Drivers of 1:10 and 1:8 cars and builders of model aircraft need a quick, strong servo to steer wheels and move control surfaces. We want a standard-size digital servo with metal gears. It drops into the trays they already own and plugs into any usual receiver.

We sell online, 50,000 a year at about 20 US dollars, so the works cost should stay under 8. Most returns will come from stripped gears, sloppy centring, and horns forced round by hand during set-up. The servo works in track dust and summer heat, with long spells of steady load, and travels by parcel post.

The maker has moulding, press, machining and gear-cutting shops and an electronics line. Suppliers nearby do castings, metal powder parts, extrusions, wire, heat treatment and plating.

| Need | Target or limit |
|---|---|
| Stall torque at 6 V | 8.2 kg cm, as an 80 N side pull on a 10 mm horn |
| Speed at 6 V, no load | 0.07 s per 60° |
| Lasting torque | 0.2 N m |
| Commanded travel | 60° each way |
| Horn forced by hand | ends of travel hold stall torque |
| Free play at the horn | 1.2° at most |
| Supply | 4.8 to 6 V, 3.5 A at most |
| Command | neutral 1520 µs, up to 330 pulses a second |
| Tray opening | 41.5 × 20.7 mm |
| Tray screws | four 4.5 mm holes at 48.8 × 9.6 mm |
| Depth below tray face | 30 mm at most |
| Height overall, with spline | 50 mm at most |
| Horn fitting | 25-tooth, 5.9 mm spline with M3 thread |
| Plug | three-way, 2.54 mm pitch, supply in the middle |
| Mass with lead | 70 g at most |
| Parcel drop | 1 m in the retail box |

---

**What the horn asks of the motor**

8.2 kg on a 10 mm horn is 80 N, or 0.80 N m. 60° in 0.07 s is 857°/s, or 143 rpm. The supply allows 3.5 A. I choose a brushed iron-core motor, 17 mm across, that draws 3 A at stall, gives 9.2 mN m and runs free at 17,200 rpm. A coreless motor would start faster, but with 8 dollars for the whole servo I won't pay for one.

Speed allows a reduction of at most 17,200 / 143 = 120. With four gear stages at 93% each, torque needs at least 0.80 / (0.0092 × 0.93⁴) = 116. The window is narrow, and I aim at its top.

**Four stages in a 20 mm width**

The tray opening leaves a body of 40.5 × 20.2 mm, with 17.4 mm inside 1.4 mm walls. Three stages would need about 4.9 each. At module 0.5 with a 12-tooth pinion, the last wheel would then have 59 teeth and a 29.5 mm pitch circle, which can't fit. Four stages do fit: 12:52 and 14:50 at module 0.3, 12:36 at 0.4 and 12:31 at 0.5. Together they give 119.9, and the largest wheel is 16.1 mm over its tips.

Laid out in a row, four stages would put the output 39.6 mm from the motor. I fold them instead. The first three centre distances are all 9.6 mm, so gears 1 and 3 share a centre pin and gear 2 turns directly above the motor. The output is then 20.35 mm from the motor. The motor stands upright, parallel to the output, so every gear is a plain spur gear. Lying down, it would need a crown or bevel stage.

At stall the last mesh carries 0.344 N m / 3 mm = 115 N. Over 3.8 mm of shared face, with a form factor of about 0.3, that is 115 / (3.8 × 0.5 × 0.3) = 200 MPa in the output gear. 7075 aluminium yields at about 500 MPa, so wheels of it stand a stall and keep the mass down. At the lasting 0.2 N m they see about 50 MPa, against a fatigue strength near 160 before anodising; how many stalls they last is to be tested. They are hobbed and hard anodised. Pinion teeth meet 2.6 to 4.3 times as often as those of the wheels they drive, so pinions 1 to 3 are case-hardened steel. Each has its teeth turned down to a stub that keys into a matching broached hole in its wheel, so the joint can't slip. The motor pinion carries only 5 N and is brass.

**Keeping the horn steady**

An 80 N pull at the spline's tip acts 6.5 mm above the middle of the upper bearing, and the bearings are 9.55 mm apart. The pull puts 80 × 16.05 / 9.55 = 134 N on the upper one. With its share of the tooth load that makes up to 168 N, and the lower one sees up to 133 N. A 6 × 10 × 3 bearing (218 N static) goes in the top cover. A 5 × 9 × 2.5 bearing (169 N) goes inside the output gear's hub, where it costs almost no height. It slides over a moulded column of the gear deck. The column is 4.98 mm across with a 2.9 mm bore, and bends at about 16 MPa. Outer rings are pressed and inner rings slide, so no pressing force passes through the balls.

The output shaft is hardened 420 stainless steel. Its spline begins 0.1 mm above the bearing, so a hob would run out into the journal. Metal injection moulding forms the spline, the flat and the lower pocket together; the shank and journal are then ground. A 6.2 mm waist lets gear 3's wheel pass with 0.21 mm to spare.

Customers will force the horn. A 2 mm dowel in the output gear meets two posts in the top cover at 95° each way. Stall puts 0.82 / 0.0056 = 146 N on it, so the posts' faces are hollowed to fit the pin.

For position I use a carbon potentiometer with a 220° track, which costs less than a magnetic sensor. Its shaft comes up through the column into an acetal coupler that grips it without play. The flats of potentiometer, coupler, shaft and gear go together only one way, which lines the track up with the stops.

**Heat, and a case in four layers**

The motor has 6 V / 3 A = 2 Ω. A quarter of stall torque takes about 0.75 A and leaves 0.75² × 2 = 1.1 W in the windings; full stall leaves 18 W. Nylon round the motor would hold that heat in. The middle case is therefore aluminium, bored to 17.1 mm round the 17 mm can. Its section is constant, so I extrude it in 6063, which conducts better than casting alloys, then saw and mill the ends.

Even so, a jammed linkage at 18 W would soon make the case too hot to touch. The controller must therefore cut the current to a quarter, and the heat to 1.1 W, when the horn is stalled for more than a few seconds, the time to be set by test; the horn then holds only 0.2 N m. This function isn't in the model yet.

Gear deck, top cover and bottom cover have bosses, ribs and seats at many levels. At 50,000 a year I mould them in glass-filled nylon; milling them would break the cost aim. They have 0.5° of draft, and lips 0.8 mm high locate each joint. The tray tabs are 2.5 mm thick, each braced by a sloping rib against knocks in the post.

Four 2 × 30 mm screws run from below through all the layers and bite about 5 mm into the top cover.

**One board and its wires**

A single 35.2 × 17 × 1 mm board lies under the motor. The motor's tags are soldered straight into it, which saves two wires. Two pegs of the deck locate its lead end, and the bottom cover clamps it there. The other end hangs on the tags, 0.5 mm clear of the cover, so that scatter in the heights can't bend it. A small controller drives four MOSFETs. If the wiper lifts, a resistor pulls its input out of range and the bridge opens.

Three potentiometer wires run in a loop long enough to solder with the board beside the case. The three-core lead leaves through a rubber grommet, squeezed by 0.5 mm when the case closes, to keep a tug off the solder; a pull test must show that it does. No wire crosses a moving joint.

**Putting it together**

Bush, potentiometer and motor go into the deck, and the middle case slides up over the motor. Both pins are stood in place. Gear 1, gear 2, the output and gear 3 then drop straight on in that order and are greased. The top cover follows with its bearing and bushes. The board comes with its lead and is soldered in from below, and the controller is loaded and its neutral set against a gauge on the spline. Bottom cover, screws and label finish it. Each servo is then swung through its full travel with no load, and one that draws too much current, as tight gears make it do, is rejected. For service, taking out the four screws lets the top cover lift off the gears with the soldering untouched.

**Against the brief**

- Stall torque: 0.0092 × 119.9 × 0.93⁴ = 0.82 N m against 0.80. The margin is thin; to be tested.
- Speed: missed in a swing from rest. 17,200 rpm / 119.9 = 860°/s, or 0.07 s at steady speed. As 60 / 860 is already 0.0698 s, starting time comes on top; how much is to be tested. Question for the buyer, to be answered before release: may 0.07 s count at steady speed, less a little for gear drag, or is a stronger motor worth its cost and current? The model doesn't have such a motor; its size, its current and the gear ratio would have to be worked out afresh.
- Side pull: the bearings carry it, at 168 of 218 N and 133 of 169 N; their moulded supports are to be tested.
- Lasting torque: to be tested for motor temperature, in summer heat.
- Travel: met, 60° each way inside stops at 95°.
- Forced horn: the stops are sized for stall torque; to be tested. They aren't made for a run into them at full speed.
- Free play: estimated just under 1° with the gear seats in their true places. A last centre distance 0.06 mm too long adds 2 × 0.06 × tan 20° / 7.75 mm = 0.3°, which misses 1.2°. The seats' 0.12 mm zone must be narrowed before release; then to be tested.
- Supply: 3 A at stall, which is also the plug's full rating. Thrown straight into reverse at speed, the motor would briefly draw up to (6 + 6) V / 2 Ω = 6 A, which misses the limit. The controller must therefore brake it to a stop first, by shorting it through the bridge; this too has still to be added to the model. The braking current doesn't come from the supply, and the motor then sets off again at 6 V / 2 Ω = 3 A. Reversals become slightly slower; to be tested.
- Command: to be tested with the controller's code.
- Tray opening: the body is 40.5 × 20.2 mm, and 41.4 mm long over the grommet's flange. The grommet's nose means it must tilt in, lead first; to be tried in thick trays.
- Tray screws, spline, thread and plug: met, to the given sizes.
- Depth below the tray face: met, 26.9 mm. Height: met, 43.7 mm.
- Mass: met, 62 g.
- Parcel drop: to be tested.
- Works cost: not costed; parts and labour must be added up against the 8 dollars before release.

Some weak spots stay open. There is no clutch, so a crash goes straight into the aluminium teeth and may strip them. I must ask the buyer whether every linkage will have a servo saver; if not, the crash load must be worked out, and a clutch or stronger gears fitted. The joints are lipped but not sealed, so this is no servo for wet running. A dust test must show whether they need seals for the track as well. The moulded gear seats scatter within a 0.12 mm zone. I thin the teeth for that, and the two fast stages get twice as much, yet perhaps one gear train in 100 may still run tight and fail the final test.

design.py (build123d, millimetres) builds the pieces and their assembly, and ends with product, the parts list, where each made piece names the folder of its shop programs. Its other words: bodies: what moves as one, the first standing still; joins: how the copies of a body hold; joints: a tree, each at 0 in the pose drawn; couples: gears, screws, belts and cables; cables: drawn only; order: each copy with the way it comes from, and how far; show: about six seconds of the product at work; yearly: how many are made in a year; spec: the ratings, loads, sizes and flows of such a product; drives: what moves each axis; tools: tool points with their payload; tolerances: datums, sizes and fits that matter, by piece. Part 1 of 2:

FILE: design.py
"""Standard-size digital servo, 8.2 kg cm and 0.07 s/60 deg at 6 V. The case lies along y, with its lead at +y."""

import math

from build123d import *


# Case, and its levels from the underside
LENGTH, WIDTH, CORNER_R, EDGE_R = 40.5, 20.2, 0.7, 0.3
CASE_Z, DECK_Z, SEAM_Z, SHOULDER_Z = 5.7, 20.7, 26.9, 35.6
WALL, SKIN, RIB, INNER_R, DRAFT = 1.4, 1.2, 0.8, 0.5, 0.5  # side walls; floors and roofs; ribs; inside corners
RIM, CASE_RIM, LIP_H, LIP_R, LIP_PLAY = 0.7, 0.55, 0.8, 1.6, 0.05  # each joint is a lip in a rebate
SCREW_X, SCREW_Y, SCREW_HEAD_D, SCREW_HEAD_H = 7.7, 17.85, 3.5, 1.3
SCREW_D, SCREW_L, SCREW_CLEAR_D, SCREW_PILOT_D, SCREW_PILOT_L, SCREW_BOSS_R = 2.0, 30.0, 2.3, 1.6, 7.6, 1.9
NOTCH, FOOT_R = 5.0, 1.2  # the bottom cover's corner recesses and lower edge

# Top cover
TAB_SPAN, TAB_T, TAB_R = 56.0, 2.5, 2.2
MOUNT_X, MOUNT_Y, MOUNT_D, MOUNT_SLOT = 4.8, 24.4, 4.5, 2.8  # standard-size servo mounting; the body tilts, lead first, into a cut-out of 41.5 x 20.7
GUSSET_W, GUSSET_H, GUSSET_L, GUSSET_R = 0.9, 1.8, 6.3, 0.4
RIDGE_Z, RIDGE_W, HUMP_D, HUMP_BLEND = 38.0, 17.4, 19.9, 8.0
PAD_Z, PAD_Y, PAD_L = 38.4, -8.1, 13.0
PIP_D, PIP_L, ARC_R, ARC_Z = 4.6, 2.8, 6.5, 37.5
BOSS_D, BOSS_Z, CROWN_D, CROWN_Z, CROWN_HOLE_D = 13.0, 39.5, 11.2, 39.6, 6.2
VAULT_W = 15.4  # the room under the ridge
LABEL_W, LABEL_L, LABEL_R, LABEL_T, LABEL_SUNK, LABEL_PLAY = 15.8, 11.0, 0.8, 0.2, 0.3, 0.1

# Gear train: (module, pinion teeth, wheel teeth) from the motor to the output, 119.9 to 1
STAGES = [(0.3, 12, 52), (0.3, 14, 50), (0.4, 12, 36), (0.5, 12, 31)]
SHIFT, BACKLASH, PRESSURE_ANGLE = 0.4, 0.025, 20  # pinions are shifted out, and wheels in; the backlash comes off the pinions
FINE_MODULE = STAGES[0][0]  # the wheels of these fast stages give as much backlash again, for the scatter of the moulded seats
CENTRES = [m * (pinion + wheel) / 2 for m, pinion, wheel in STAGES]
RATIOS = [wheel / pinion for _, pinion, wheel in STAGES]
OUTPUT_Y = 10.1
CENTRE_Y = OUTPUT_Y - CENTRES[3]
MOTOR_Y = CENTRE_Y - CENTRES[0]
TRAVEL = 60  # commanded, each way from neutral
STOP_ANGLE = 95  # to the hard stops

# Gears 1 to 3: each is a steel pinion whose stub teeth are pressed into an aluminium wheel; each stack has 0.3 of end play
WHEEL_Z = {1: 24.7, 2: 26.4, 3: 32.8}
WHEEL_H = {1: 1.2, 2: 1.6, 3: 2.2}
PINION_Z = {1: 24.6, 2: 29.4, 3: 28.6}
PINION_H = {1: 4.0, 2: 5.7, 3: 6.5}
STUB_D = {1: 4.4, 2: 5.1, 3: 6.3}
STUB_L = {1: 1.3, 2: 2.7, 3: 2.3}
HUB_STEPS = [(10.4, 4.1), (7.4, 5.7)]  # gear 2's tall hub: diameter, and height from the wheel's underside
HUB_ROOM_D, HUB_ROOM_H = 7.6, 3.1  # its hollow over the hood
MOTOR_PINION_Z, MOTOR_PINION_H = 23.7, 2.4
GEAR_Z, GEAR_HUB_D, GEAR_HUB_H, GEAR_H = 26.4, 11.0, 2.0, 4.0  # output gear
PRESS, LIGHT_PRESS, PLASTIC_PRESS, CLOSE, RUN, SLIP = 0.03, 0.01, 0.05, 0.01, 0.03, 0.06  # fits on a diameter
CHAMFER, RELIEF = 0.2, 0.2  # lead-ins; clearances
SEAT_ZONE = 0.12  # the position zone of each moulded seat that sets a centre distance

# Pins, bushes, bearings and stops
BORE_D, CENTRE_PIN_L, HOOD_PIN_L, HOOD_PIN_Z = 2.0, 13.7, 9.6, 27.1
PIN_D, PINION_BORE_D = BORE_D - CLOSE / 2, BORE_D + 2 * CLOSE  # a pin stands snug in its seats, and the gears run on it; the output rocks by under 1 deg in all
BUSH_D, BUSH_H, BUSH_PROUD, BUSH_BOSS_D = 3.5, 1.6, 0.2, 5.6
LOW_BUSH_Z, TOP_BUSH_Z, TOP_BOSS_Z = 23.0, 35.4, 35.5
# MR106ZZ and MR95: bore, outside, width. Stall with 80 N on the spline's tip puts 168 N and 133 N on them; their static ratings are 218 N and 169 N
UPPER_BEARING, LOWER_BEARING, RING_T = (6, 10, 3), (5, 9, 2.5), 0.45
UPPER_BEARING_Z, END_PLAY = 35.7, 0.2
JOURNAL_D, COLUMN_D = UPPER_BEARING[0] - CLOSE, LOWER_BEARING[0] - 2 * CLOSE  # the outer rings are pressed into solid seats, and the inner rings slide on
PEDESTAL_D, PEDESTAL_Z = 7.0, 26.0  # the column's foot and its webs
STOP_D, STOP_L, STOP_SUNK, STOP_R, STOP_DRILL_D, STOP_DRILL_L = 2.0, 5.0, 2.6, 5.6, 1.9, 3.0
POST_Z, POST_T, POST_WRAP, POST_CORE_D, POST_CORE_X = 32.7, 3.4, 0.5, 1.4, 7.2  # the posts' hollow faces wrap round the stop pin
FLOOR_Z = 22.2  # the deck's underside, and the motor's face
HOOD_D, HOOD_ROOF_Z, HOOD_Z, HOOD_BOSS_D = 7.0, 26.4, 27.5, 4.4

# Output shaft; the spline is the standard 25T, 5.9 mm servo spline with an M3 thread
SPLINE_TEETH, SPLINE_D, SPLINE_ROOT_D, SPLINE_LAND, SPLINE_CHAMFER = 25, 5.9, 5.2, 0.1, 0.35
SPLINE_Z, TIP_Z = 38.8, 43.7
HORN_THREAD, HORN_SINK_D = 3.0, 3.6
HORN_THREAD_L, HORN_HOLE_L = 5.5, 7.5
# Four D sections, as (diameter, axis to flat), clock the potentiometer to the stop pin and go together one way only
SHANK, POCKET, SLEEVE, POT_KEY = (6.4, 2.7), (4.5, 1.75), (4.1, 1.55), (2.5, 0.75)
POCKET_H, SLEEVE_H, POT_KEY_H = 4.0, 2.4, 2.1
WAIST_D, WAIST_LAND, WAIST_RAMP = 6.2, 0.2, 0.2  # gear 3's wheel passes the shaft here, between the shank and the bearing's collar
COLLAR_Z = UPPER_BEARING_Z - END_PLAY
SHAFT_Z = GEAR_Z + LOWER_BEARING[2] + RELIEF
GEAR_TOP_Z = GEAR_Z + GEAR_HUB_H + GEAR_H

# Motor, potentiometer and board
MOTOR_D, MOTOR_L, MOTOR_END_T, MOTOR_PILOT_D, MOTOR_PILOT_H, ARMATURE_D = 17.0, 17.2, 2.6, 5.0, 0.8, 11.4
MOTOR_SHAFT_D, MOTOR_BOSS_H, CRADLE_D = 1.5, 1.2, 17.1
MOTOR_SCREW_X, MOTOR_SCREW_D, MOTOR_SCREW_L, MOTOR_SCREW_HEAD_D = 5.5, 1.6, 3.0, 3.2
MOTOR_TAG_X, MOTOR_TAG = 6.2, (0.3, 1.4, 2.8)
POT_Z, POT_D, POT_H, POT_PILOT_D, POT_PILOT_H, POT_SHAFT_D = DECK_Z - LIP_H, 10.0, 4.6, 4.5, 2.0, POT_KEY[0]
POT_EAR_X, POT_EAR_D, POT_EAR_T, POT_SCREW_D, POT_SCREW_L, POT_SCREW_PILOT_D = 6.8, 3.4, 0.8, 1.7, 6.0, 1.35
COLUMN_BORE_D = 2.9  # its shaft's way through the deck
POT_TAG_X, POT_TAG_PITCH, POT_TAG = -3.5, 2.5, (0.3, 1.0, 1.5)
BOARD_T, BOARD_W, BOARD_L, BOARD_R = 1.0, 17.0, 35.2, 0.8
BOARD_Z = FLOOR_Z - MOTOR_L - MOTOR_BOSS_H - BOARD_T  # it lies against the motor's plastic end boss and the deck's two legs
BOARD_FREE = 0.5  # its motor end hangs on the two soldered tags, this far above the bottom cover's ledges
LEGS = [(side * 6.5, 13.8) for side in (-1, 1)]
LEG_D, LEG_SEAT_D, PEG_D, PEG_L, PEG_HOLE_D = 2.4, 3.2, 1.4, 1.8, 1.5  # each leg's peg goes through the board into the bottom cover
TAG_HOLE_D, LEAD_HOLE_D, WIRE_HOLE_D, WIRE_D = 1.8, 1.0, 0.7, 0.8
MOTOR_PADS = [(side * MOTOR_TAG_X, MOTOR_Y) for side in (-1, 1)]
LEAD_PADS = [(k * 2.5, 13.0) for k in (-1, 0, 1)]  # ground, supply, signal
POT_PADS = [(-7.0, 9.6 + 2 * k) for k in (-1, 0, 1)]  # 3.3 V, wiper, ground
LOOP_X, LOOP_Y, LOOP_Z, LOOP_R = 7.0, 1.6, 9.8, 2.8  # the slack of the potentiometer's wires, coiled over the board

# Lead, grommet and plug
CORE_D, LEAD_Z = 1.3, 4.5
NECK_W, NECK_H, SQUEEZE = 5.6, 4.0, 0.5  # the notch squeezes the rubber by a sixth, so that it clamps the lead
FLANGE_W, FLANGE_H, FLANGE_T = 7.4, 5.0, 0.9
NOSE_W, NOSE_H, NOSE_L, NOSE_R, NOSE_TAPER = 5.7, 3.3, 3.4, 1.0, 5
COIL_Y, COIL_R, COIL_PITCH, COIL_TURNS = 78.0, 6.5, 6.0, 4.5
PLUG_W, PLUG_L, PLUG_T, PLUG_PITCH, PLUG_PIN = 7.9, 14.0, 2.6, 2.54, 0.64  # standard three-way servo plug
PLUG_GRIP_L, CONTACT = 5.5, (1.6, 11.0, 1.4)
PLUG_X, PLUG_Y = COIL_PITCH * COIL_TURNS + 5, COIL_Y - 22

CORNERS = [(sx * SCREW_X, sy * SCREW_Y) for sx in (-1, 1) for sy in (-1, 1)]
ON_BASE = (Align.CENTER, Align.CENTER, Align.MIN)
HANGING = (Align.CENTER, Align.CENTER, Align.MAX)


def up(z):
    return Plane.XY.offset(z)


def down(z):
    """A plane that looks down, with y as in the product."""
    return Plane((0, 0, z), x_dir=(-1, 0, 0), z_dir=(0, 0, -1))


def drafted(plan, amount, rounded=0.0):
    """A sketch with inside corners, extruded along its normal with draft on every side; rounded is the radius round its far end."""
    base = Plane(plan.face())
    prism = Solid.extrude(plan.face(), base.z_dir * amount)
    prism = prism.draft([side for side in prism.faces() if abs(side.normal_at().Z) < 1e-6], base, DRAFT)
    return prism.fillet(rounded, prism.faces().sort_by(Axis(base.origin, base.z_dir))[-1].edges()) if rounded else prism


def outermost(plan):
    """The corners of a sketch that lie on its four outermost sides."""
    return [corner for axis in (Axis.X, Axis.Y) for end in (0, -1) for corner in plan.vertices().group_by(axis)[end]]


def half_section(*corners):
    """The sketch of a turned piece, from its corners as (diameter, z)."""
    with BuildSketch(Plane.XZ) as section:
        Polygon(*[(d / 2, z) for d, z in corners], align=None)
    return section.sketch


def d_section(d, flat, grown=0.0):
    """A circle with a flat on +x; grown is added to its diameter."""
    with BuildSketch() as section:
        Circle((d + grown) / 2)
        with Locations((flat + grown / 2, 0)):
            Rectangle(d, 2 * d, align=(Align.MIN, Align.CENTER), mode=Mode.SUBTRACT)
    return section.sketch


def tip_d(module, teeth, shift):
    return module * (teeth + 2 + 2 * shift)


def thinning(module, shift):
    """What is taken off a tooth for backlash; the aluminium teeth of the two loaded stages stay full."""
    return BACKLASH if shift > 0 or module == FINE_MODULE else 0.0


def pinion_teeth(n):
    """Module, teeth and shift of the pinion of gear n; 0 is the motor's."""
    return STAGES[n][0], STAGES[n][1], SHIFT


def wheel_teeth(n):
    """Module, teeth and shift of the wheel of gear n; 4 is the output's."""
    return STAGES[n - 1][0], STAGES[n - 1][2], -SHIFT


def toothed(module, teeth, shift, topped=None):
    """Involute teeth, the first on +x; topped is the diameter that their tips are cut down to."""
    pitch_r, alpha = module * teeth / 2, math.radians(PRESSURE_ANGLE)
    base_r, root_r = pitch_r * math.cos(alpha), pitch_r - module * (1.25 - shift)
    tip_r, foot_r = (topped or tip_d(module, teeth, shift)) / 2, max(base_r, root_r)
    thickness = module * (math.pi / 2 + 2 * shift * math.tan(alpha)) - thinning(module, shift)

    def flank(r, tooth, side):
        roll = math.acos(min(base_r / r, 1))
        half = thickness / (2 * pitch_r) + math.tan(alpha) - alpha - math.tan(roll) + roll
        return Vector(r, 0).rotate(Axis.Z, tooth * 360 / teeth + side * math.degrees(half))

    radii, edges = (foot_r, (foot_r + tip_r) / 2, tip_r), []
    for k in range(teeth):
        crest, gap = Vector(tip_r, 0).rotate(Axis.Z, k * 360 / teeth), Vector(root_r, 0).rotate(Axis.Z, (k + 0.5) * 360 / teeth)
        edges += [Edge.make_three_point_arc(*(flank(r, k, side) for r in radii)) for side in (-1, 1)]
        edges += [Edge.make_three_point_arc(flank(tip_r, k, -1), crest, flank(tip_r, k, 1))]
        edges += [Edge.make_three_point_arc(flank(root_r, k, 1), gap, flank(root_r, k + 1, -1))]
        if foot_r > root_r:
            edges += [Edge.make_line(flank(root_r, k, side), flank(foot_r, k, side)) for side in (-1, 1)]
    face = Face(Wire.combine(edges)[0])
    return face if face.normal_at().Z > 0 else -face


def room_plan():
    """The inside of a plastic case part, with a block left in each corner for the screws."""
    with BuildSketch() as plan:
        Rectangle(WIDTH - 2 * WALL, LENGTH - 2 * WALL)
        with GridLocations(2 * (SCREW_X + SCREW_BOSS_R), 2 * (SCREW_Y + SCREW_BOSS_R), 2, 2):
            RectangleRounded(4 * SCREW_BOSS_R, 4 * SCREW_BOSS_R, SCREW_BOSS_R, mode=Mode.SUBTRACT)
        fillet(outermost(plan), INNER_R)
    return plan.sketch


def rebate_plan(inset):
    """The outline of a lip or its rebate, inset from the outside of the case."""
    with BuildSketch() as plan:
        RectangleRounded(WIDTH - 2 * inset, LENGTH - 2 * inset, LIP_R)
    return plan.sketch


# ---- Case


def gusset():
    """The rib on the +y tab, with a round crest that runs out in the tab's face."""
    wall, slope = LENGTH / 2 - EDGE_R, GUSSET_H / (GUSSET_L + EDGE_R)
    with BuildPart() as rib:
        with BuildSketch(Plane.YZ):
            Polygon((wall, SKIN), (wall + GUSSET_L + RIM, SKIN), (wall + GUSSET_L + RIM, TAB_T - slope * (RIM - EDGE_R)), (wall, TAB_T + GUSSET_H), align=None)
        extrude(amount=GUSSET_W / 2, both=True)
        fillet(rib.faces().sort_by(Axis.Z)[-1].edges().sort_by(SortBy.LENGTH)[-2:], GUSSET_R)
    return rib.part


def crest():
    """What stands on the top cover's shoulder, blended into it: hump, ridge, label pad with its pip, and arc. z = 0 is the shoulder."""
    with BuildSketch() as hump:
        with Locations((0, OUTPUT_Y)):
            Circle(HUMP_D / 2)
            Rectangle(RIDGE_W, OUTPUT_Y - PAD_Y, align=(Align.CENTER, Align.MAX))
        fillet(hump.vertices().filter_by_position(Axis.Y, 0, OUTPUT_Y - 1), HUMP_BLEND)
    with BuildSketch() as plate:
        with Locations((0, PAD_Y)):
            Rectangle(RIDGE_W, PAD_L)
        fillet(plate.vertices().group_by(Axis.Y)[0], EDGE_R)
        with Locations((0, PAD_Y + PAD_L / 2)):
            SlotOverall(2 * PIP_L, PIP_D, rotation=90)
    with BuildSketch() as arc:
        with Locations((0, MOTOR_Y)):
            Circle(ARC_R)
    with BuildSketch() as foot:
        add([hump.sketch, plate.sketch, arc.sketch])
        offset(amount=EDGE_R + LIP_PLAY)
    with BuildPart() as raised:
        add(drafted(hump.sketch, RIDGE_Z - SHOULDER_Z, EDGE_R))
        add(drafted(plate.sketch, PAD_Z - SHOULDER_Z, EDGE_R / 2))
        add(drafted(arc.sketch, ARC_Z - SHOULDER_Z, EDGE_R / 2))
        extrude(foot.sketch, amount=-EDGE_R)
        fillet(raised.faces().filter_by(Plane.XY).sort_by(Axis.Z)[1].inner_wires()[0].edges(), EDGE_R)
    return raised.part


def make_top_cover():
    """z = 0 is the seam, level with the underside of the tabs."""
    shoulder, ridge, pad = SHOULDER_Z - SEAM_Z, RIDGE_Z - SEAM_Z, PAD_Z - SEAM_Z
    ceiling, vault, seat = shoulder - SKIN, ridge - SKIN, TOP_BOSS_Z - SEAM_Z
    bearing_d, seat_d, seat_h = UPPER_BEARING[1], UPPER_BEARING[1] - PRESS, UPPER_BEARING_Z + UPPER_BEARING[2] - TOP_BOSS_Z
    with BuildPart() as cover:
        # Body, and the crest on its shoulder, which ends flush with its sides
        with BuildSketch(mode=Mode.PRIVATE) as plan:
            RectangleRounded(WIDTH, LENGTH, CORNER_R)
        add(drafted(plan.sketch, shoulder, EDGE_R))
        add(Pos(0, 0, shoulder) * crest() & drafted(plan.sketch, CROWN_Z - SEAM_Z))
        # Mounting tabs with keyhole slots, each blended into the body and braced by a gusset
        with BuildSketch(mode=Mode.PRIVATE) as tabs:
            RectangleRounded(WIDTH, TAB_SPAN, TAB_R)
            with GridLocations(2 * MOUNT_X, 2 * MOUNT_Y, 2, 2):
                Circle(MOUNT_D / 2, mode=Mode.SUBTRACT)
            with GridLocations(2 * MOUNT_X, 2 * MOUNT_Y + MOUNT_D, 2, 2):
                Rectangle(MOUNT_SLOT, MOUNT_D, mode=Mode.SUBTRACT)
        add(drafted(tabs.sketch, TAB_T, EDGE_R / 2))
        blend_span = LENGTH + 2 * EDGE_R - 2 * (TAB_T + 2 * EDGE_R) * math.tan(math.radians(DRAFT))
        with BuildSketch(Plane.YZ):
            with Locations((0, TAB_T)):
                Rectangle(blend_span, 2 * EDGE_R)
            with Locations((0, TAB_T + EDGE_R)), GridLocations(blend_span, 0, 2, 1):
                Circle(EDGE_R, mode=Mode.SUBTRACT)
        extrude(amount=WIDTH / 2 - CORNER_R, both=True)
        with PolarLocations(0, 2):
            add(gusset())
        # The label's recess
        with BuildSketch(down(pad)):
            with Locations((0, PAD_Y)):
                RectangleRounded(LABEL_W + 2 * LABEL_PLAY, LABEL_L + 2 * LABEL_PLAY, LABEL_R + LABEL_PLAY)
        extrude(amount=LABEL_SUNK, mode=Mode.SUBTRACT)
        # Boss round the spline, with a low crown
        with BuildSketch(up(ridge)):
            with Locations((0, OUTPUT_Y)):
                Circle(BOSS_D / 2)
        extrude(amount=BOSS_Z - RIDGE_Z, taper=DRAFT)
        fillet(cover.edges().group_by(Axis.Z)[-1], EDGE_R / 2)
        fillet([edge for edge in cover.edges().filter_by(GeomType.CIRCLE) if abs(edge.radius - BOSS_D / 2) < 1e-6], EDGE_R)
        with Locations((0, OUTPUT_Y, BOSS_Z - SEAM_Z)):
            Cylinder(CROWN_D / 2, CROWN_Z - BOSS_Z, align=ON_BASE)
        # Lip and gear room
        extrude(rebate_plan(RIM + LIP_PLAY), amount=-LIP_H)
        add(drafted(up(-LIP_H) * room_plan(), LIP_H + ceiling, EDGE_R), mode=Mode.SUBTRACT)
        with BuildSketch(up(ceiling), mode=Mode.PRIVATE) as recess:
            with Locations((0, OUTPUT_Y)):
                Circle(HUMP_D / 2 - WALL - 2 * RELIEF)
                RectangleRounded(VAULT_W, OUTPUT_Y - PAD_Y + PAD_L / 2 - SKIN, SKIN, align=(Align.CENTER, Align.MAX))
        add(drafted(recess.sketch, vault - ceiling), mode=Mode.SUBTRACT)
        with BuildSketch(up(ceiling)):
            with Locations((0, MOTOR_Y)):
                Circle(ARC_R - SKIN)
        extrude(amount=ARC_Z - SHOULDER_Z, taper=DRAFT, mode=Mode.SUBTRACT)
        # Bearing ring and bush bosses, tied by a rib
        with BuildSketch(down(vault), mode=Mode.PRIVATE) as bosses:
            with Locations((0, OUTPUT_Y)):
                Circle(bearing_d / 2 + SKIN)
                Rectangle(RIB, OUTPUT_Y - MOTOR_Y, align=(Align.CENTER, Align.MAX))
            with Locations((0, CENTRE_Y), (0, MOTOR_Y)):
                Circle(BUSH_BOSS_D / 2)
        add(drafted(bosses.sketch, vault - seat))
        # Two cored posts, hollowed where the stop pin meets them
        pin_x, pin_y = STOP_R * math.sin(math.radians(STOP_ANGLE)), OUTPUT_Y + STOP_R * math.cos(math.radians(STOP_ANGLE))
        post_x, post_y, post_h = bearing_d / 2 + LIP_PLAY, pin_y - STOP_D / 2, vault + SEAM_Z - POST_Z
        with BuildSketch(down(vault), mode=Mode.PRIVATE) as posts:
            with Locations((post_x, post_y + POST_WRAP)):
                Rectangle(WIDTH / 2 - RIM - post_x, POST_T + POST_WRAP, align=(Align.MIN, Align.MAX))
            with Locations((pin_x, pin_y)):
                Circle(STOP_D / 2, mode=Mode.SUBTRACT)
        with Locations((EDGE_R - RIDGE_W / 2, 0, ceiling + EDGE_R)):
            outside = Box(WIDTH, LENGTH, post_h, align=(Align.MAX, Align.CENTER, Align.MIN), mode=Mode.PRIVATE)
        post = drafted(posts.sketch, post_h) - outside
        add(post)
        mirror(post, about=Plane.YZ)
        with BuildSketch(up(POST_Z - SEAM_Z)):
            with Locations((-POST_CORE_X, post_y - POST_T / 2), (POST_CORE_X, post_y - POST_T / 2)):
                Circle(POST_CORE_D / 2)
        extrude(amount=post_h, taper=DRAFT, mode=Mode.SUBTRACT)
        # Seats of bearing and bushes, and pilot holes for the case screws
        with Locations((0, OUTPUT_Y, seat)):
            Cylinder(seat_d / 2, seat_h, align=ON_BASE, mode=Mode.SUBTRACT)
            Cone(seat_d / 2 + CHAMFER, seat_d / 2, CHAMFER, align=ON_BASE, mode=Mode.SUBTRACT)
            Cylinder(bearing_d / 2 - RING_T, seat_h + RELIEF / 2, align=ON_BASE, mode=Mode.SUBTRACT)
            Cylinder(CROWN_HOLE_D / 2, CROWN_Z - TOP_BOSS_Z, align=ON_BASE, mode=Mode.SUBTRACT)
        with Locations((0, CENTRE_Y, seat), (0, MOTOR_Y, seat)):
            Cylinder((BUSH_D - PRESS) / 2, TOP_BUSH_Z + BUSH_H - TOP_BOSS_Z, align=ON_BASE, mode=Mode.SUBTRACT)
        with Locations([(x, y, -LIP_H) for x, y in CORNERS]):
            Cylinder(SCREW_PILOT_D / 2, SCREW_PILOT_L, align=ON_BASE, mode=Mode.SUBTRACT)
            Cone(SCREW_PILOT_D / 2 + EDGE_R, SCREW_PILOT_D / 2, EDGE_R, align=ON_BASE, mode=Mode.SUBTRACT)
    return cover.part


def make_gear_deck():
    """A tray between the middle case and the top cover."""
    foot, under = DECK_Z - SEAM_Z, FLOOR_Z - SEAM_Z
    floor, roof = under + SKIN, HOOD_ROOF_Z - SEAM_Z
    column_top, wheel_r = GEAR_Z + LOWER_BEARING[2] - SEAM_Z, tip_d(*wheel_teeth(1)) / 2
    with BuildPart() as deck:
        with BuildSketch(down(0)):
            RectangleRounded(WIDTH, LENGTH, CORNER_R)
        extrude(amount=-foot, taper=DRAFT)
        extrude(down(foot) * rebate_plan(CASE_RIM + LIP_PLAY), amount=LIP_H)
        extrude(down(0) * rebate_plan(RIM), amount=LIP_H, mode=Mode.SUBTRACT)
        add(drafted(down(-LIP_H) * room_plan(), -LIP_H - floor, EDGE_R), mode=Mode.SUBTRACT)
        add(drafted(up(foot - LIP_H) * room_plan(), under - foot + LIP_H, EDGE_R), mode=Mode.SUBTRACT)
        # Hood over the motor pinion, open toward gear 1, with the seat of gear 2's pin on its roof, cut back so that gear 1 drops straight past
        with BuildSketch(up(floor), mode=Mode.PRIVATE) as hood:
            with Locations((0, MOTOR_Y)):
                Circle(HOOD_D / 2)
            with Locations((0, CENTRE_Y)):
                Circle(wheel_r + 2 * RELIEF, mode=Mode.SUBTRACT)
        add(drafted(hood.sketch, HOOD_Z - SEAM_Z - floor))
        with BuildSketch(up(roof), mode=Mode.PRIVATE) as boss:
            with Locations((0, MOTOR_Y)):
                Circle(HOOD_BOSS_D / 2)
            with Locations((0, CENTRE_Y)):
                Circle(wheel_r + RELIEF / 2, mode=Mode.SUBTRACT)
        add(drafted(boss.sketch, PINION_Z[2] - HOOD_ROOF_Z))
        with BuildSketch(up(under)):
            with Locations((0, MOTOR_Y)):
                Circle((MOTOR_PILOT_D + SLIP) / 2)
        extrude(amount=roof - under, taper=2 * DRAFT, mode=Mode.SUBTRACT)
        with Locations((0, MOTOR_Y, HOOD_PIN_Z - SEAM_Z)):
            Cylinder(BORE_D / 2, HOOD_PIN_L, align=ON_BASE, mode=Mode.SUBTRACT)
        # Boss for the centre pin's bush
        with BuildSketch(up(floor)):
            with Locations((0, CENTRE_Y)):
                Circle(BUSH_BOSS_D / 2)
        extrude(amount=LOW_BUSH_Z + BUSH_H - BUSH_PROUD - FLOOR_Z - SKIN, taper=DRAFT)
        with Locations((0, CENTRE_Y, LOW_BUSH_Z - SEAM_Z)):
            Cylinder((BUSH_D - PRESS) / 2, BUSH_H, align=ON_BASE, mode=Mode.SUBTRACT)
        # Column for the lower bearing. Its pedestal is webbed to three walls and carries the potentiometer's screw bosses; it is cut back for gear 1
        with Locations((0, OUTPUT_Y, floor)):
            Cylinder(COLUMN_D / 2, column_top - floor, align=ON_BASE)
        chamfer(deck.edges().filter_by_position(Axis.Y, OUTPUT_Y - COLUMN_D, OUTPUT_Y + COLUMN_D).group_by(Axis.Z)[-1], CHAMFER)
        with BuildSketch(up(floor), mode=Mode.PRIVATE) as pedestal:
            with Locations((0, OUTPUT_Y)):
                Circle(PEDESTAL_D / 2)
                Rectangle(WIDTH - 2 * RIM - 2 * RELIEF, SKIN)
                Rectangle(SKIN, LENGTH / 2 - RIM - RELIEF - OUTPUT_Y, align=(Align.CENTER, Align.MIN))
                with GridLocations(2 * POT_EAR_X, 0, 2, 1):
                    Circle(POT_EAR_D / 2)
            with Locations((0, CENTRE_Y)):
                Circle(wheel_r + RELIEF, mode=Mode.SUBTRACT)
        add(drafted(pedestal.sketch, PEDESTAL_Z - SEAM_Z - floor))
        with BuildSketch(up(PEDESTAL_Z - SEAM_Z)):
            with Locations((0, OUTPUT_Y)):
                Circle(LOWER_BEARING[0] / 2 + RING_T)
            with Locations((0, CENTRE_Y)):
                Circle(wheel_r + RELIEF + RUN, mode=Mode.SUBTRACT)
        extrude(amount=GEAR_Z - PEDESTAL_Z)
        # Socket and screw bosses of the potentiometer, ribbed to the walls
        with BuildSketch(down(under)):
            with Locations((0, OUTPUT_Y)):
                Circle(POT_PILOT_D / 2 + SKIN)
                Rectangle(2 * POT_EAR_X, RIB)
                with GridLocations(2 * POT_EAR_X, 0, 2, 1):
                    Circle(POT_EAR_D / 2)
                with GridLocations(2 * (POT_EAR_X + SKIN), 0, 2, 1):
                    Rectangle(2 * SKIN, POT_EAR_D - RIB)
        extrude(amount=FLOOR_Z - POT_Z)
        with Locations((0, OUTPUT_Y, POT_Z - SEAM_Z)):
            Cylinder((POT_PILOT_D + SLIP) / 2, FLOOR_Z - POT_Z, align=ON_BASE, mode=Mode.SUBTRACT)
            with GridLocations(2 * POT_EAR_X, 0, 2, 1):
                Cylinder(POT_SCREW_PILOT_D / 2, PEDESTAL_Z - POT_Z, align=ON_BASE, mode=Mode.SUBTRACT)
        with BuildSketch(up(under)):
            with Locations((0, OUTPUT_Y)):
                Circle(COLUMN_BORE_D / 2)
        extrude(amount=column_top - under, taper=DRAFT, mode=Mode.SUBTRACT)
        # Two legs that seat the board, each with a pointed peg
        with BuildSketch(down(under)):
            with Locations(LEGS):
                Circle(LEG_D / 2 + (FLOOR_Z - BOARD_Z - BOARD_T) * math.tan(math.radians(DRAFT)))
        extrude(amount=FLOOR_Z - BOARD_Z - BOARD_T, taper=DRAFT)
        with Locations([(x, y, BOARD_Z + BOARD_T - SEAM_Z) for x, y in LEGS]):
            Cylinder(PEG_D / 2, PEG_L, align=HANGING)
        chamfer(deck.edges().group_by(Axis.Z)[0], EDGE_R)
        # Holes for the motor screws and the case screws
        with Locations((-MOTOR_SCREW_X, MOTOR_Y, under), (MOTOR_SCREW_X, MOTOR_Y, under)):
            Cylinder((MOTOR_SCREW_D + RELIEF) / 2, SKIN, align=ON_BASE, mode=Mode.SUBTRACT)
        with BuildSketch(up(foot - LIP_H)):
            with Locations(CORNERS):
                Circle(SCREW_CLEAR_D / 2)
        extrude(amount=-foot, taper=DRAFT, mode=Mode.SUBTRACT)
    return deck.part


def case_profile(cradle_d=CRADLE_D):
    """The middle case's extruded section: motor cradle, electronics room and four open screw channels."""
    web_r = MOTOR_D / 2 + SKIN
    with BuildSketch() as room:
        with Locations((0, LENGTH / 2 - WALL)):
            Rectangle(WIDTH - 2 * WALL, LENGTH / 2 - WALL - MOTOR_Y - web_r * math.sin(math.radians(45)), align=(Align.CENTER, Align.MAX))
        with Locations((0, MOTOR_Y)):
            Circle(web_r, mode=Mode.SUBTRACT)
        with Locations((-SCREW_X, SCREW_Y), (SCREW_X, SCREW_Y)):
            Circle(SCREW_CLEAR_D / 2 + SKIN, mode=Mode.SUBTRACT)
        fillet(room.vertices(), INNER_R)
    with BuildSketch() as profile:
        RectangleRounded(WIDTH, LENGTH, CORNER_R)
        add(room.sketch, mode=Mode.SUBTRACT)
        with Locations((0, MOTOR_Y)):
            Circle(cradle_d / 2, mode=Mode.SUBTRACT)
        for x, y in CORNERS:
            with Locations(Location((x, y), math.degrees(math.atan2(-y / SCREW_Y, -x / SCREW_X)))):
                Circle(SCREW_CLEAR_D / 2, mode=Mode.SUBTRACT)
                Rectangle(2 * SCREW_D, SCREW_PILOT_D, align=(Align.MIN, Align.CENTER), mode=Mode.SUBTRACT)
    return profile.sketch


def make_middle_case():
    height = DECK_Z - CASE_Z
    with BuildPart() as case:
        extrude(case_profile(), amount=height)
        # Rebates for the lips, and the grommet's notch
        extrude(rebate_plan(CASE_RIM), amount=LIP_H, mode=Mode.SUBTRACT)
        extrude(down(height) * rebate_plan(CASE_RIM), amount=LIP_H, mode=Mode.SUBTRACT)
        with Locations((0, LENGTH / 2, 0)):
            Box(NECK_W, 2 * WALL, LIP_H, align=ON_BASE, mode=Mode.SUBTRACT)
    return case.part


def make_bottom_cover():
    with BuildPart() as cover:
        # Sole with a round edge, less its corners
        with BuildSketch(down(CASE_Z)):
            Rectangle(WIDTH, LENGTH)
        extrude(amount=CASE_Z, taper=DRAFT)
        fillet(cover.edges().group_by(Axis.Z)[0], FOOT_R)
        with BuildSketch():
            with GridLocations(WIDTH, LENGTH, 2, 2):
                RectangleRounded(2 * NOTCH, 2 * NOTCH, SCREW_BOSS_R)
        extrude(amount=CASE_Z, mode=Mode.SUBTRACT)
        # The corners end short of the sole, and seat the screw heads
        with BuildSketch(down(CASE_Z)):
            RectangleRounded(WIDTH, LENGTH, CORNER_R)
        corners = extrude(amount=CASE_Z - SCREW_HEAD_H, taper=DRAFT, mode=Mode.PRIVATE).solid()
        add(corners.fillet(CORNER_R - RELIEF, corners.edges().group_by(Axis.Z)[0]))
        # Lip, room, and a ledge in each corner. Two clamp the board under the deck's legs and take their pegs; the two at the motor stand clear of it
        extrude(up(CASE_Z) * rebate_plan(CASE_RIM + LIP_PLAY), amount=LIP_H)
        with Locations((0, 0, BOARD_Z)):
            lead_end = Box(WIDTH, LENGTH / 2, BOARD_Z, align=(Align.CENTER, Align.MIN, Align.MAX), mode=Mode.PRIVATE)
        add(drafted(down(CASE_Z + LIP_H) * room_plan(), CASE_Z + LIP_H - BOARD_Z + BOARD_FREE) - lead_end, mode=Mode.SUBTRACT)
        with BuildSketch(down(BOARD_Z), mode=Mode.PRIVATE) as well:
            Rectangle(WIDTH - 2 * WALL - RELIEF, LENGTH - 2 * WALL - RELIEF)
            with GridLocations(WIDTH, LENGTH, 2, 2):
                RectangleRounded(2 * (NOTCH + SKIN), 2 * (NOTCH + SKIN), SCREW_BOSS_R + SKIN, mode=Mode.SUBTRACT)
            with Locations((0, LEGS[0][1])), GridLocations(WIDTH, 0, 2, 1):
                SlotOverall(WIDTH - 2 * LEGS[1][0] + LEG_SEAT_D, LEG_SEAT_D, mode=Mode.SUBTRACT)
            fillet(outermost(well), INNER_R)
        add(drafted(well.sketch, BOARD_Z - SKIN, EDGE_R), mode=Mode.SUBTRACT)
        with Locations([(x, y, BOARD_Z) for x, y in LEGS]):
            Cylinder(PEG_HOLE_D / 2, PEG_L - BOARD_T + 2 * RELIEF, align=HANGING, mode=Mode.SUBTRACT)
            Cone(PEG_HOLE_D / 2, PEG_HOLE_D / 2 + CHAMFER, CHAMFER, align=HANGING, mode=Mode.SUBTRACT)
        with BuildSketch(down(CASE_Z + LIP_H)):
            with Locations(CORNERS):
                Circle(SCREW_CLEAR_D / 2)
        extrude(amount=CASE_Z + LIP_H, taper=DRAFT, mode=Mode.SUBTRACT)
        # Notch for the grommet
        with Locations((0, LENGTH / 2, LEAD_Z - NECK_H / 2)):
            Box(NECK_W, 3 * WALL, NECK_H, align=ON_BASE, mode=Mode.SUBTRACT)
    return cover.part


def make_grommet():
    """Along z, from the outer face of the case wall."""
    neck = WALL + RELIEF / 2
    with BuildPart() as grommet:
        with BuildSketch(up(0), up(-neck - FLANGE_T)):
            RectangleRounded(FLANGE_W, FLANGE_H, CORNER_R)
        extrude(amount=FLANGE_T)
        fillet(grommet.edges().group_by(Axis.Z)[-1], EDGE_R)
        with BuildSketch(up(FLANGE_T)):
            RectangleRounded(NOSE_W, NOSE_H, NOSE_R)
        extrude(amount=NOSE_L, taper=NOSE_TAPER)
        fillet(grommet.faces().filter_by(Plane.XY).sort_by(Axis.Z)[-2].inner_wires()[0].edges(), EDGE_R)
        Box(NECK_W + SQUEEZE, NECK_H + SQUEEZE, neck, align=HANGING)
        with BuildSketch():
            SlotOverall(3 * CORE_D, CORE_D)
        extrude(amount=FLANGE_T + NOSE_L, both=True, mode=Mode.SUBTRACT)
    return grommet.part


def make_label():
    with BuildPart() as label:
        with BuildSketch():
            RectangleRounded(LABEL_W, LABEL_L, LABEL_R)
        extrude(amount=LABEL_T)
    return label.part


# ---- Gear train


def make_motor_pinion():
    with BuildPart() as pinion:
        extrude(toothed(*pinion_teeth(0)), amount=MOTOR_PINION_H)
        Hole(MOTOR_SHAFT_D / 2)
    return pinion.part


def make_pinion(n):
    """The teeth run through; from z = 0 they are turned down to a stub that keys into the wheel."""
    stub, outside = STUB_D[n], tip_d(*pinion_teeth(n)) + 1
    with BuildPart() as pinion:
        extrude(toothed(*pinion_teeth(n)), amount=PINION_H[n])
        revolve(half_section((stub - 2 * CHAMFER, 0), (outside, 0), (outside, STUB_L[n]), (stub, STUB_L[n]), (stub, CHAMFER)), Axis.Z, mode=Mode.SUBTRACT)
        Hole(PINION_BORE_D / 2)
    return pinion.part


def stub_hole(n):
    return toothed(*pinion_teeth(n), topped=STUB_D[n] - PRESS)


def make_flat_wheel(n):
    with BuildPart() as wheel:
        extrude(toothed(*wheel_teeth(n)), amount=WHEEL_H[n])
        extrude(stub_hole(n), amount=WHEEL_H[n], mode=Mode.SUBTRACT)
    return wheel.part


def make_first_pinion():
    return make_pinion(1)


def make_second_pinion():
    return make_pinion(2)


def make_third_pinion():
    return make_pinion(3)


def make_first_wheel():
    return make_flat_wheel(1)


def make_second_wheel():
    with BuildPart() as wheel:
        extrude(toothed(*wheel_teeth(2)), amount=WHEEL_H[2])
        for d, height in HUB_STEPS:
            Cylinder(d / 2, height, align=ON_BASE)
            chamfer(wheel.edges().group_by(Axis.Z)[-1], CHAMFER)
        Cylinder(HUB_ROOM_D / 2, HUB_ROOM_H, align=ON_BASE, mode=Mode.SUBTRACT)
        extrude(stub_hole(2), amount=HUB_STEPS[-1][1], mode=Mode.SUBTRACT)
    return wheel.part


def make_third_wheel():
    return make_flat_wheel(3)


def make_output_gear():
    """The hub below holds the lower bearing; the stop pin and the flat of the bore lie on +x."""
    seat_d, seat_h = LOWER_BEARING[1] - LIGHT_PRESS, LOWER_BEARING[2]
    with BuildPart() as gear:
        Cylinder(GEAR_HUB_D / 2, GEAR_HUB_H, align=ON_BASE)
        extrude(up(GEAR_HUB_H) * toothed(*wheel_teeth(4)), amount=GEAR_H)
        extrude(d_section(*SHANK), amount=GEAR_HUB_H + GEAR_H, mode=Mode.SUBTRACT)
        Cylinder(seat_d / 2, seat_h, align=ON_BASE, mode=Mode.SUBTRACT)
        Cylinder(seat_d / 2 - RIM, seat_h + RELIEF, align=ON_BASE, mode=Mode.SUBTRACT)
        Cone(seat_d / 2 + CHAMFER, seat_d / 2, CHAMFER, align=ON_BASE, mode=Mode.SUBTRACT)
        with Locations((STOP_R, 0, GEAR_HUB_H + GEAR_H)):
            Hole((STOP_D - LIGHT_PRESS) / 2, STOP_SUNK)
            Hole(STOP_DRILL_D / 2, STOP_DRILL_L)
    return gear.part


def spline_section():
    """Vee teeth with a small land on crest and root."""
    tooth = [Vector(d / 2, side * SPLINE_LAND / 2).rotate(Axis.Z, turn) for d, turn in ((SPLINE_D, 0), (SPLINE_ROOT_D, 180 / SPLINE_TEETH)) for side in (-1, 1)]
    with BuildSketch() as section:
        Polygon(*[corner.rotate(Axis.Z, k * 360 / SPLINE_TEETH) for k in range(SPLINE_TEETH) for corner in tooth], align=None)
    return section.sketch


def make_output_shaft():
    """z = 0 is the hollow end. The flatted shank is pressed into the output gear up to the flat's shoulder."""
    shank_h, journal, spline, tip = (z - SHAFT_Z for z in (GEAR_TOP_Z, COLLAR_Z, SPLINE_Z, TIP_Z))
    with BuildPart() as shaft:
        extrude(d_section(*SHANK, PRESS), amount=shank_h)
        chamfer(shaft.edges().group_by(Axis.Z)[0], EDGE_R)
        revolve(half_section((0, shank_h), (SHANK[0] + PRESS, shank_h), (SHANK[0] + PRESS, journal), (JOURNAL_D, journal), (JOURNAL_D, spline), (0, spline)), Axis.Z)
        revolve(half_section((SHANK[0] + PRESS, shank_h + WAIST_LAND), (SHANK[0] + PRESS, journal - WAIST_LAND),
                             (WAIST_D, journal - WAIST_LAND - WAIST_RAMP), (WAIST_D, shank_h + WAIST_LAND)), Axis.Z, mode=Mode.SUBTRACT)
        extrude(up(spline) * spline_section(), amount=tip - spline)
        revolve(half_section((SPLINE_D - 2 * SPLINE_CHAMFER, tip), (SPLINE_D + 2 * SPLINE_CHAMFER, tip - 2 * SPLINE_CHAMFER),
                             (SPLINE_D + 2 * SPLINE_CHAMFER, tip)), Axis.Z, mode=Mode.SUBTRACT)
        with Locations((0, 0, tip)):
            CounterSinkHole(HORN_THREAD / 2, HORN_SINK_D / 2, HORN_HOLE_L, 90)
        extrude(d_section(*POCKET), amount=POCKET_H, mode=Mode.SUBTRACT)
    return shaft.part


def make_coupler():
    """z = 0 is its mouth. The head is pressed into the output shaft; the sleeve stands free there, and stretches over the potentiometer's shaft without play."""
    with BuildPart() as coupler:
        extrude(up(SLEEVE_H) * d_section(*POCKET, PLASTIC_PRESS), amount=POCKET_H - SLEEVE_H)
        chamfer(coupler.edges().group_by(Axis.Z)[-1], CHAMFER)
        extrude(d_section(*SLEEVE), amount=SLEEVE_H)
        extrude(d_section(*POT_KEY, -PLASTIC_PRESS), amount=SLEEVE_H, mode=Mode.SUBTRACT)
        chamfer(coupler.faces().sort_by(Axis.Z)[0].inner_wires()[0].edges(), EDGE_R)
    return coupler.part


def make_pin(d, length):
    with BuildPart() as pin:
        Cylinder(d / 2, length, align=ON_BASE)
        chamfer(pin.edges().filter_by(GeomType.CIRCLE), d / 10)
    return pin.part


def make_centre_pin():
    return make_pin(PIN_D, CENTRE_PIN_L)


def make_hood_pin():
    return make_pin(PIN_D, HOOD_PIN_L)


def make_bush():
    """Knurled outside; the chamfered end, at z = 0, goes in first."""
    with BuildPart() as bush:
        Cylinder(BUSH_D / 2, BUSH_H, align=ON_BASE)
        chamfer(bush.edges().group_by(Axis.Z)[0], CHAMFER)
        Hole(BORE_D / 2)
    return bush.part


def make_control_board():
    """The bare board, notched for the corner blocks and drilled for the deck's pegs."""
    with BuildPart() as board:
        with BuildSketch() as outline:
            Rectangle(BOARD_W, BOARD_L)
            with GridLocations(WIDTH, LENGTH, 2, 2):
                Rectangle(WIDTH - 2 * (SCREW_X - SCREW_BOSS_R - RELIEF), LENGTH - 2 * (SCREW_Y - SCREW_BOSS_R - RELIEF), mode=Mode.SUBTRACT)
            fillet(outline.vertices(), BOARD_R)
        extrude(amount=BOARD_T)
        for pads, d in ((MOTOR_PADS, TAG_HOLE_D), (LEAD_PADS, LEAD_HOLE_D), (POT_PADS, WIRE_HOLE_D), (LEGS, PEG_HOLE_D)):
            with Locations(pads):
                Hole(d / 2)
    return board.part


# ---- Bought parts


def make_stop_pin():
    return make_pin(STOP_D, STOP_L)


def make_inner_ring(bearing):
    bore, _, width = bearing
    with BuildPart() as ring:
        Cylinder(bore / 2 + RING_T, width, align=ON_BASE)
        Hole(bore / 2)
    return ring.part


def make_outer_ring(bearing):
    """With its balls and their cage or shields, which lie a little below the faces."""
    bore, outside, width = bearing
    with BuildPart() as ring:
        Cylinder(outside / 2, width, align=ON_BASE)
        chamfer(ring.edges().filter_by(GeomType.CIRCLE), CHAMFER / 2)
        Hole(bore / 2 + RING_T + RUN)
        with Locations((0, 0, 0), (0, 0, width)):
            Cylinder(outside / 2 - RING_T, RELIEF, mode=Mode.SUBTRACT)
    return ring.part


def make_motor():
    """Can with magnets, bushes and plastic brush cap; z = 0 is its face."""
    with BuildPart() as can:
        Cylinder(MOTOR_D / 2, MOTOR_L, align=HANGING)
        fillet(can.edges().filter_by(GeomType.CIRCLE), CORNER_R)
        Cylinder(MOTOR_PILOT_D / 2, MOTOR_PILOT_H, align=ON_BASE)
        with Locations((0, 0, -MOTOR_L)):
            Cylinder(MOTOR_PILOT_D / 2, MOTOR_BOSS_H, align=HANGING)
            with GridLocations(2 * MOTOR_TAG_X, 0, 2, 1):
                Box(*MOTOR_TAG, align=HANGING)
        with Locations((0, 0, -MOTOR_L / 2)):
            Cylinder(ARMATURE_D / 2 + RELIEF, MOTOR_L - 2 * MOTOR_END_T, mode=Mode.SUBTRACT)
        with Locations((0, 0, -MOTOR_L)):
            Cylinder((MOTOR_SHAFT_D + RUN) / 2, MOTOR_L + MOTOR_PILOT_H, align=ON_BASE, mode=Mode.SUBTRACT)
        with GridLocations(2 * MOTOR_SCREW_X, 0, 2, 1):
            Cylinder(MOTOR_SCREW_D / 2, MOTOR_END_T, align=HANGING, mode=Mode.SUBTRACT)
    return can.part


def make_motor_rotor():
    """Shaft with a knurled end, and armature."""
    with BuildPart() as rotor:
        with Locations((0, 0, MOTOR_PINION_Z - FLOOR_Z)):
            Cylinder((MOTOR_SHAFT_D + PRESS) / 2, MOTOR_PINION_H, align=ON_BASE)
            chamfer(rotor.edges().group_by(Axis.Z)[-1], CHAMFER)
            Cylinder(MOTOR_SHAFT_D / 2, MOTOR_L - RELIEF + MOTOR_PINION_Z - FLOOR_Z, align=HANGING)
        with Locations((0, 0, -MOTOR_L / 2)):
            Cylinder(ARMATURE_D / 2, MOTOR_L - 2 * MOTOR_END_T - 2 * SKIN)
            Cylinder(MOTOR_SHAFT_D, MOTOR_L - 2 * MOTOR_END_T - RELIEF)
    return rotor.part


def make_potentiometer():
    """Housing with its pilot, two ears and three tags; z = 0 is its face."""
    with BuildPart() as pot:
        Cylinder(POT_D / 2, POT_H, align=HANGING)
        Cylinder(POT_PILOT_D / 2, POT_PILOT_H, align=ON_BASE)
        with BuildSketch():
            SlotCenterToCenter(2 * POT_EAR_X, POT_EAR_D)
            with GridLocations(2 * POT_EAR_X, 0, 2, 1):
                Circle((POT_SCREW_D + RELIEF) / 2, mode=Mode.SUBTRACT)
        extrude(amount=-POT_EAR_T)
        with Locations((POT_TAG_X, 0, -POT_H)), GridLocations(0, POT_TAG_PITCH, 1, 3):
            Box(*POT_TAG, align=HANGING)
        with Locations((0, 0, -POT_H / 2)):
            Cylinder(POT_D / 2 - SKIN, POT_H - 2 * SKIN, mode=Mode.SUBTRACT)
            Cylinder((POT_SHAFT_D + RUN) / 2, POT_H + POT_PILOT_H, align=ON_BASE, mode=Mode.SUBTRACT)
    return pot.part

def make_potentiometer_shaft():
    """Wiper disc and shaft, whose end has a flat."""
    shoulder = SHAFT_Z - RELIEF - POT_Z
    with BuildPart() as shaft:
        with Locations((0, 0, -POT_H / 2)):
            Cylinder(POT_D / 2 - SKIN - RELIEF, POT_H - 2 * SKIN - RELIEF)
            Cylinder(POT_SHAFT_D / 2, POT_H / 2 + shoulder, align=ON_BASE)
        extrude(up(shoulder) * d_section(*POT_KEY), amount=RELIEF + POT_KEY_H)
        chamfer(shaft.edges().group_by(Axis.Z)[-1], CHAMFER)
    return shaft.part


def make_screw(d, length, head_d, head_h, point=0.0):
    """Pan head with a cross recess; the shank points to -z."""
    with BuildPart() as screw:
        Cylinder(head_d / 2, head_h, align=ON_BASE)
        fillet(screw.edges().group_by(Axis.Z)[-1], head_h / 2)
        Cylinder(d / 2, length, align=HANGING)
        chamfer(screw.edges().group_by(Axis.Z)[0], point or d / 8, d / 8 if not point else 0.4 * d, reference=screw.faces().filter_by(GeomType.CYLINDER).sort_by(Axis.Z)[0])
        with Locations((0, 0, head_h)), PolarLocations(0, 2, angular_range=180):
            Box(0.55 * head_d, d / 4, 0.6 * head_h, align=HANGING, mode=Mode.SUBTRACT)
    return screw.part


def make_plug():
    """Three-way housing along y: the lead enters at y = 0, and the pins at -y. The lances lie on top."""
    with BuildPart() as plug:
        Box(PLUG_W, PLUG_L, PLUG_T, align=(Align.CENTER, Align.MAX, Align.MIN))
        chamfer(plug.edges().filter_by(Axis.Y).group_by(Axis.Z)[0], 2 * RELIEF)
        Box(PLUG_W + 3 * RELIEF, PLUG_GRIP_L, PLUG_T, align=(Align.CENTER, Align.MAX, Align.MIN))
        with Locations((0, 0, PLUG_T / 2)), GridLocations(PLUG_PITCH, 0, 3, 1):
            Box(CONTACT[0], PLUG_L - SKIN, CONTACT[2], align=(Align.CENTER, Align.MAX, Align.CENTER), mode=Mode.SUBTRACT)
            Box(PLUG_PIN + EDGE_R, 2 * PLUG_L, PLUG_PIN + EDGE_R, mode=Mode.SUBTRACT)
        with BuildSketch(up(PLUG_T)):
            with Locations((0, -PLUG_GRIP_L)), GridLocations(PLUG_PITCH, 0, 3, 1):
                Rectangle(CONTACT[0] + EDGE_R, PLUG_GRIP_L, align=(Align.CENTER, Align.MAX))
                Rectangle(CONTACT[0] - EDGE_R, PLUG_GRIP_L - CONTACT[0], align=(Align.CENTER, Align.MAX), mode=Mode.SUBTRACT)
        extrude(amount=-(PLUG_T - CONTACT[2]) / 2, mode=Mode.SUBTRACT)
    return plug.part


def make_plug_contact():
    """A crimped socket for a square pin; its mouth is at y = 0."""
    with BuildPart() as contact:
        Box(*CONTACT, align=(Align.CENTER, Align.MIN, Align.CENTER))
        Box(PLUG_PIN, CONTACT[1], PLUG_PIN, mode=Mode.SUBTRACT)
    return contact.part


# ---- Placing


def meshed(wheel_angle, stage, toward):
    """The turn of a pinion whose gap takes the tooth of its wheel; toward is the way from the wheel to it."""
    return toward + 180 + 180 / STAGES[stage][1] - (wheel_angle - toward) * RATIOS[stage]


NEUTRAL = 90
TURN = {3: meshed(NEUTRAL, 3, -90)}
TURN[2] = meshed(TURN[3], 2, -90)
TURN[1] = meshed(TURN[2], 1, 90)
TURN[0] = meshed(TURN[1], 0, -90)


def at(y, z, turn=0.0, x=0.0, flipped=False):
    return Location((x, y, z), turn) * Rotation(180 * flipped, 0, 0)


if __name__ == "__main__":
    bush, contact = make_bush(), make_plug_contact()
    case_screw = make_screw(SCREW_D, SCREW_L, SCREW_HEAD_D, SCREW_HEAD_H)
    motor_screw = make_screw(MOTOR_SCREW_D, MOTOR_SCREW_L, MOTOR_SCREW_HEAD_D, SCREW_HEAD_H)
    pot_screw = make_screw(POT_SCREW_D, POT_SCREW_L, MOTOR_SCREW_HEAD_D, 1.4, point=0.8 * POT_SCREW_D)
    assembly = Compound(children=[
        at(0, SEAM_Z) * make_gear_deck(),  # Gear deck-1
        at(0, SEAM_Z) * make_top_cover(),  # Top cover-1
        at(0, CASE_Z) * make_middle_case(),  # Middle case-1
        at(0, 0) * make_bottom_cover(),  # Bottom cover-1
        *[at(y, SCREW_HEAD_H, x=x, flipped=True) * case_screw for x, y in CORNERS],  # Case screw
        at(PAD_Y, PAD_Z - LABEL_SUNK) * make_label(),  # Label-1
        at(MOTOR_Y, FLOOR_Z) * make_motor(),  # Motor-1
        at(MOTOR_Y, FLOOR_Z) * make_motor_rotor(),  # Motor rotor-1
        *[at(MOTOR_Y, FLOOR_Z + SKIN, x=side * MOTOR_SCREW_X) * motor_screw for side in (-1, 1)],  # Motor screw
        at(MOTOR_Y, MOTOR_PINION_Z, TURN[0]) * make_motor_pinion(),  # Motor pinion-1
        at(CENTRE_Y, WHEEL_Z[1], TURN[1]) * make_first_wheel(),  # First wheel-1
        at(CENTRE_Y, PINION_Z[1], TURN[1]) * make_first_pinion(),  # First pinion-1
        at(MOTOR_Y, WHEEL_Z[2], TURN[2]) * make_second_wheel(),  # Second wheel-1
        at(MOTOR_Y, PINION_Z[2], TURN[2]) * make_second_pinion(),  # Second pinion-1
        at(CENTRE_Y, WHEEL_Z[3], TURN[3]) * make_third_wheel(),  # Third wheel-1
        at(CENTRE_Y, PINION_Z[3] + PINION_H[3], TURN[3], flipped=True) * make_third_pinion(),  # Third pinion-1
        at(OUTPUT_Y, GEAR_Z, NEUTRAL) * make_output_gear(),  # Output gear-1
        at(OUTPUT_Y, SHAFT_Z, NEUTRAL) * make_output_shaft(),  # Output shaft-1
        at(OUTPUT_Y, SHAFT_Z, NEUTRAL) * make_coupler(),  # Coupler-1
        at(OUTPUT_Y + STOP_R, GEAR_TOP_Z - STOP_SUNK) * make_stop_pin(),  # Stop pin-1
        at(CENTRE_Y, LOW_BUSH_Z) * make_centre_pin(),  # Centre pin-1
        at(MOTOR_Y, HOOD_PIN_Z) * make_hood_pin(),  # Hood pin-1
        at(CENTRE_Y, LOW_BUSH_Z) * bush,  # Bush-1
        *[at(y, TOP_BUSH_Z + BUSH_H, flipped=True) * bush for y in (CENTRE_Y, MOTOR_Y)],  # Bush
        at(OUTPUT_Y, UPPER_BEARING_Z) * make_inner_ring(UPPER_BEARING),  # Upper bearing inner ring-1
        at(OUTPUT_Y, UPPER_BEARING_Z) * make_outer_ring(UPPER_BEARING),  # Upper bearing outer ring-1
        at(OUTPUT_Y, GEAR_Z) * make_inner_ring(LOWER_BEARING),  # Lower bearing inner ring-1
        at(OUTPUT_Y, GEAR_Z) * make_outer_ring(LOWER_BEARING),  # Lower bearing outer ring-1
        at(OUTPUT_Y, POT_Z) * make_potentiometer(),  # Potentiometer-1
        at(OUTPUT_Y, POT_Z, NEUTRAL) * make_potentiometer_shaft(),  # Potentiometer shaft-1
        *[at(OUTPUT_Y, POT_Z - POT_EAR_T, x=side * POT_EAR_X, flipped=True) * pot_screw for side in (-1, 1)],  # Potentiometer screw
        at(0, BOARD_Z) * make_control_board(),  # Control board-1
        Location((0, LENGTH / 2, LEAD_Z), (-90, 0, 0)) * make_grommet(),  # Grommet-1
        at(PLUG_Y, 0, x=PLUG_X) * make_plug(),  # Plug-1
        *[at(PLUG_Y - PLUG_L + SKIN, PLUG_T / 2, x=PLUG_X + k * PLUG_PITCH) * contact for k in (-1, 0, 1)],  # Plug contact
    ])


def lead_core(k):
    """One core of the lead, k = -1, 0 or 1 across it: from its pad through the grommet and round the coil to its contact."""
    pad_x, pad_y = LEAD_PADS[k + 1]
    x, along, back = k * CORE_D, [0, 1, 0], [0, -1, 0]
    way = [([pad_x, pad_y, BOARD_Z + BOARD_T + CORE_D / 2], along),
           ([x, LENGTH / 2 - WALL - FLANGE_T - RELIEF, LEAD_Z], along),
           ([x, LENGTH / 2 + FLANGE_T + NOSE_L + RELIEF, LEAD_Z], along)]
    for step in range(round(6 * COIL_TURNS) + 1):
        a = math.radians(60 * step)
        way.append(([x + COIL_PITCH * step / 6, COIL_Y + COIL_R * math.sin(a), CORE_D / 2 + COIL_R * (1 - math.cos(a))],
                    [COIL_PITCH / (2 * math.pi * COIL_R), math.cos(a), math.sin(a)]))
    way.append(([PLUG_X + k * PLUG_PITCH, PLUG_Y + RELIEF, PLUG_T / 2], back))
    way.append(([PLUG_X + k * PLUG_PITCH, PLUG_Y - PLUG_L + SKIN + CONTACT[1], PLUG_T / 2], back))
    return [["case", point, direction] for point, direction in way]


def pot_wire(k):
    """From a tag of the potentiometer round a service loop to its pad: 40 to 50 mm, so that it is soldered with the board laid beside the case."""
    tag_y, (pad_x, pad_y), z = OUTPUT_Y + (k - 1) * POT_TAG_PITCH, POT_PADS[k], LOOP_Z + k * WIRE_D
    tag_z = POT_Z - POT_H - POT_TAG[2]
    way = [([POT_TAG_X, tag_y, tag_z], BELOW),
           ([POT_TAG_X + tag_z - z, tag_y, z], [1, 0, 0]),
           ([LOOP_X - LOOP_R, tag_y, z], [1, 0, 0]),
           ([LOOP_X, tag_y - LOOP_R, z], [0, -1, 0]),
           ([LOOP_X, LOOP_Y + LOOP_R, z], [0, -1, 0]),
           ([LOOP_X - LOOP_R, LOOP_Y, z], [-1, 0, 0]),
           ([pad_x + LOOP_R, LOOP_Y, z], [-1, 0, 0]),
           ([pad_x, LOOP_Y + LOOP_R, z], [0, 1, 0]),
           ([pad_x, pad_y - LOOP_R, z], [0, 1, 0]),
           ([pad_x, pad_y, z - LOOP_R], BELOW),
           ([pad_x, pad_y, BOARD_Z + BOARD_T], BELOW)]
    return [["case", point, direction] for point, direction in way]


def hinge(name, moves, y, z):
    return {"name": name, "type": "hinge", "on": "case", "moves": moves, "at": [0, y, z], "axis": [0, 0, 1]}


def gear_group(name):
    return {"group": f"{name.lower()} gear", "steps": [{"put": [f"{name} wheel-1"]}, {"put": [f"{name} pinion-1"], "from": BELOW if name == "Third" else ABOVE, "travel": 8}]}


def placed_seats(*seats):
    """Tolerances of deck or top cover, with each seat as (diameter, y, z). The datums are the seam and the first two seats: the centre pin's and the bearing's."""
    spots = [[d / 2, y, z - SEAM_Z] for d, y, z in seats]
    return {"datums": [[WIDTH / 2 - RIM / 2, 0, 0], *spots[:2]], "features": [{"at": spot, "position": SEAT_ZONE} for spot in spots]}


ABOVE, BELOW = [0, 0, 1], [0, 0, -1]
NYLON = {"material": "PA6-GF30", "finish": "#1b1c1e plastic"}
WHEEL = {"material": "aluminium 7075-T6", "finish": "#55524c anodised aluminium"}
PINION = {"material": "case-hardening steel 16MnCr5", "finish": "steel"}
PIN = {"material": "bearing steel 100Cr6", "finish": "polished steel"}
MOTOR = "brushed DC motor 17 x 18, knurled 1.5 shaft, 6 V 3 A stall, 17200 rpm, 9.2 mN m"
POT = "servo potentiometer 5 kohm linear, 220 deg"
PLUG = "JR servo plug, 3-way 2.54 mm, 3 A"
UPPER, LOWER = "ball bearing MR106ZZ 6x10x3", "ball bearing MR95 5x9x2.5"

product = {
    "name": "JX 6208MG digital metal-gear servo",
    "yearly": 50000,
    "pieces": {
        "Top cover": {"folder": "top_cover", **NYLON},
        "Gear deck": {"folder": "gear_deck", **NYLON},
        "Bottom cover": {"folder": "bottom_cover", **NYLON},
        "Middle case": {"folder": "middle_case", "material": "aluminium 6063-T6", "finish": "#ec2c46 anodised aluminium"},
        "Label": {"folder": "label", "material": "PET", "finish": "#f04a30 plastic"},
        "Grommet": {"folder": "grommet", "material": "rubber NBR", "finish": "black rubber"},
        "Motor pinion": {"folder": "motor_pinion", "material": "brass C360", "finish": "brass"},
        "First wheel": {"folder": "first_wheel", **WHEEL},
        "Second wheel": {"folder": "second_wheel", **WHEEL},
        "Third wheel": {"folder": "third_wheel", **WHEEL},
        "Output gear": {"folder": "output_gear", **WHEEL},
        "First pinion": {"folder": "first_pinion", **PINION},
        "Second pinion": {"folder": "second_pinion", **PINION},
        "Third pinion": {"folder": "third_pinion", **PINION},
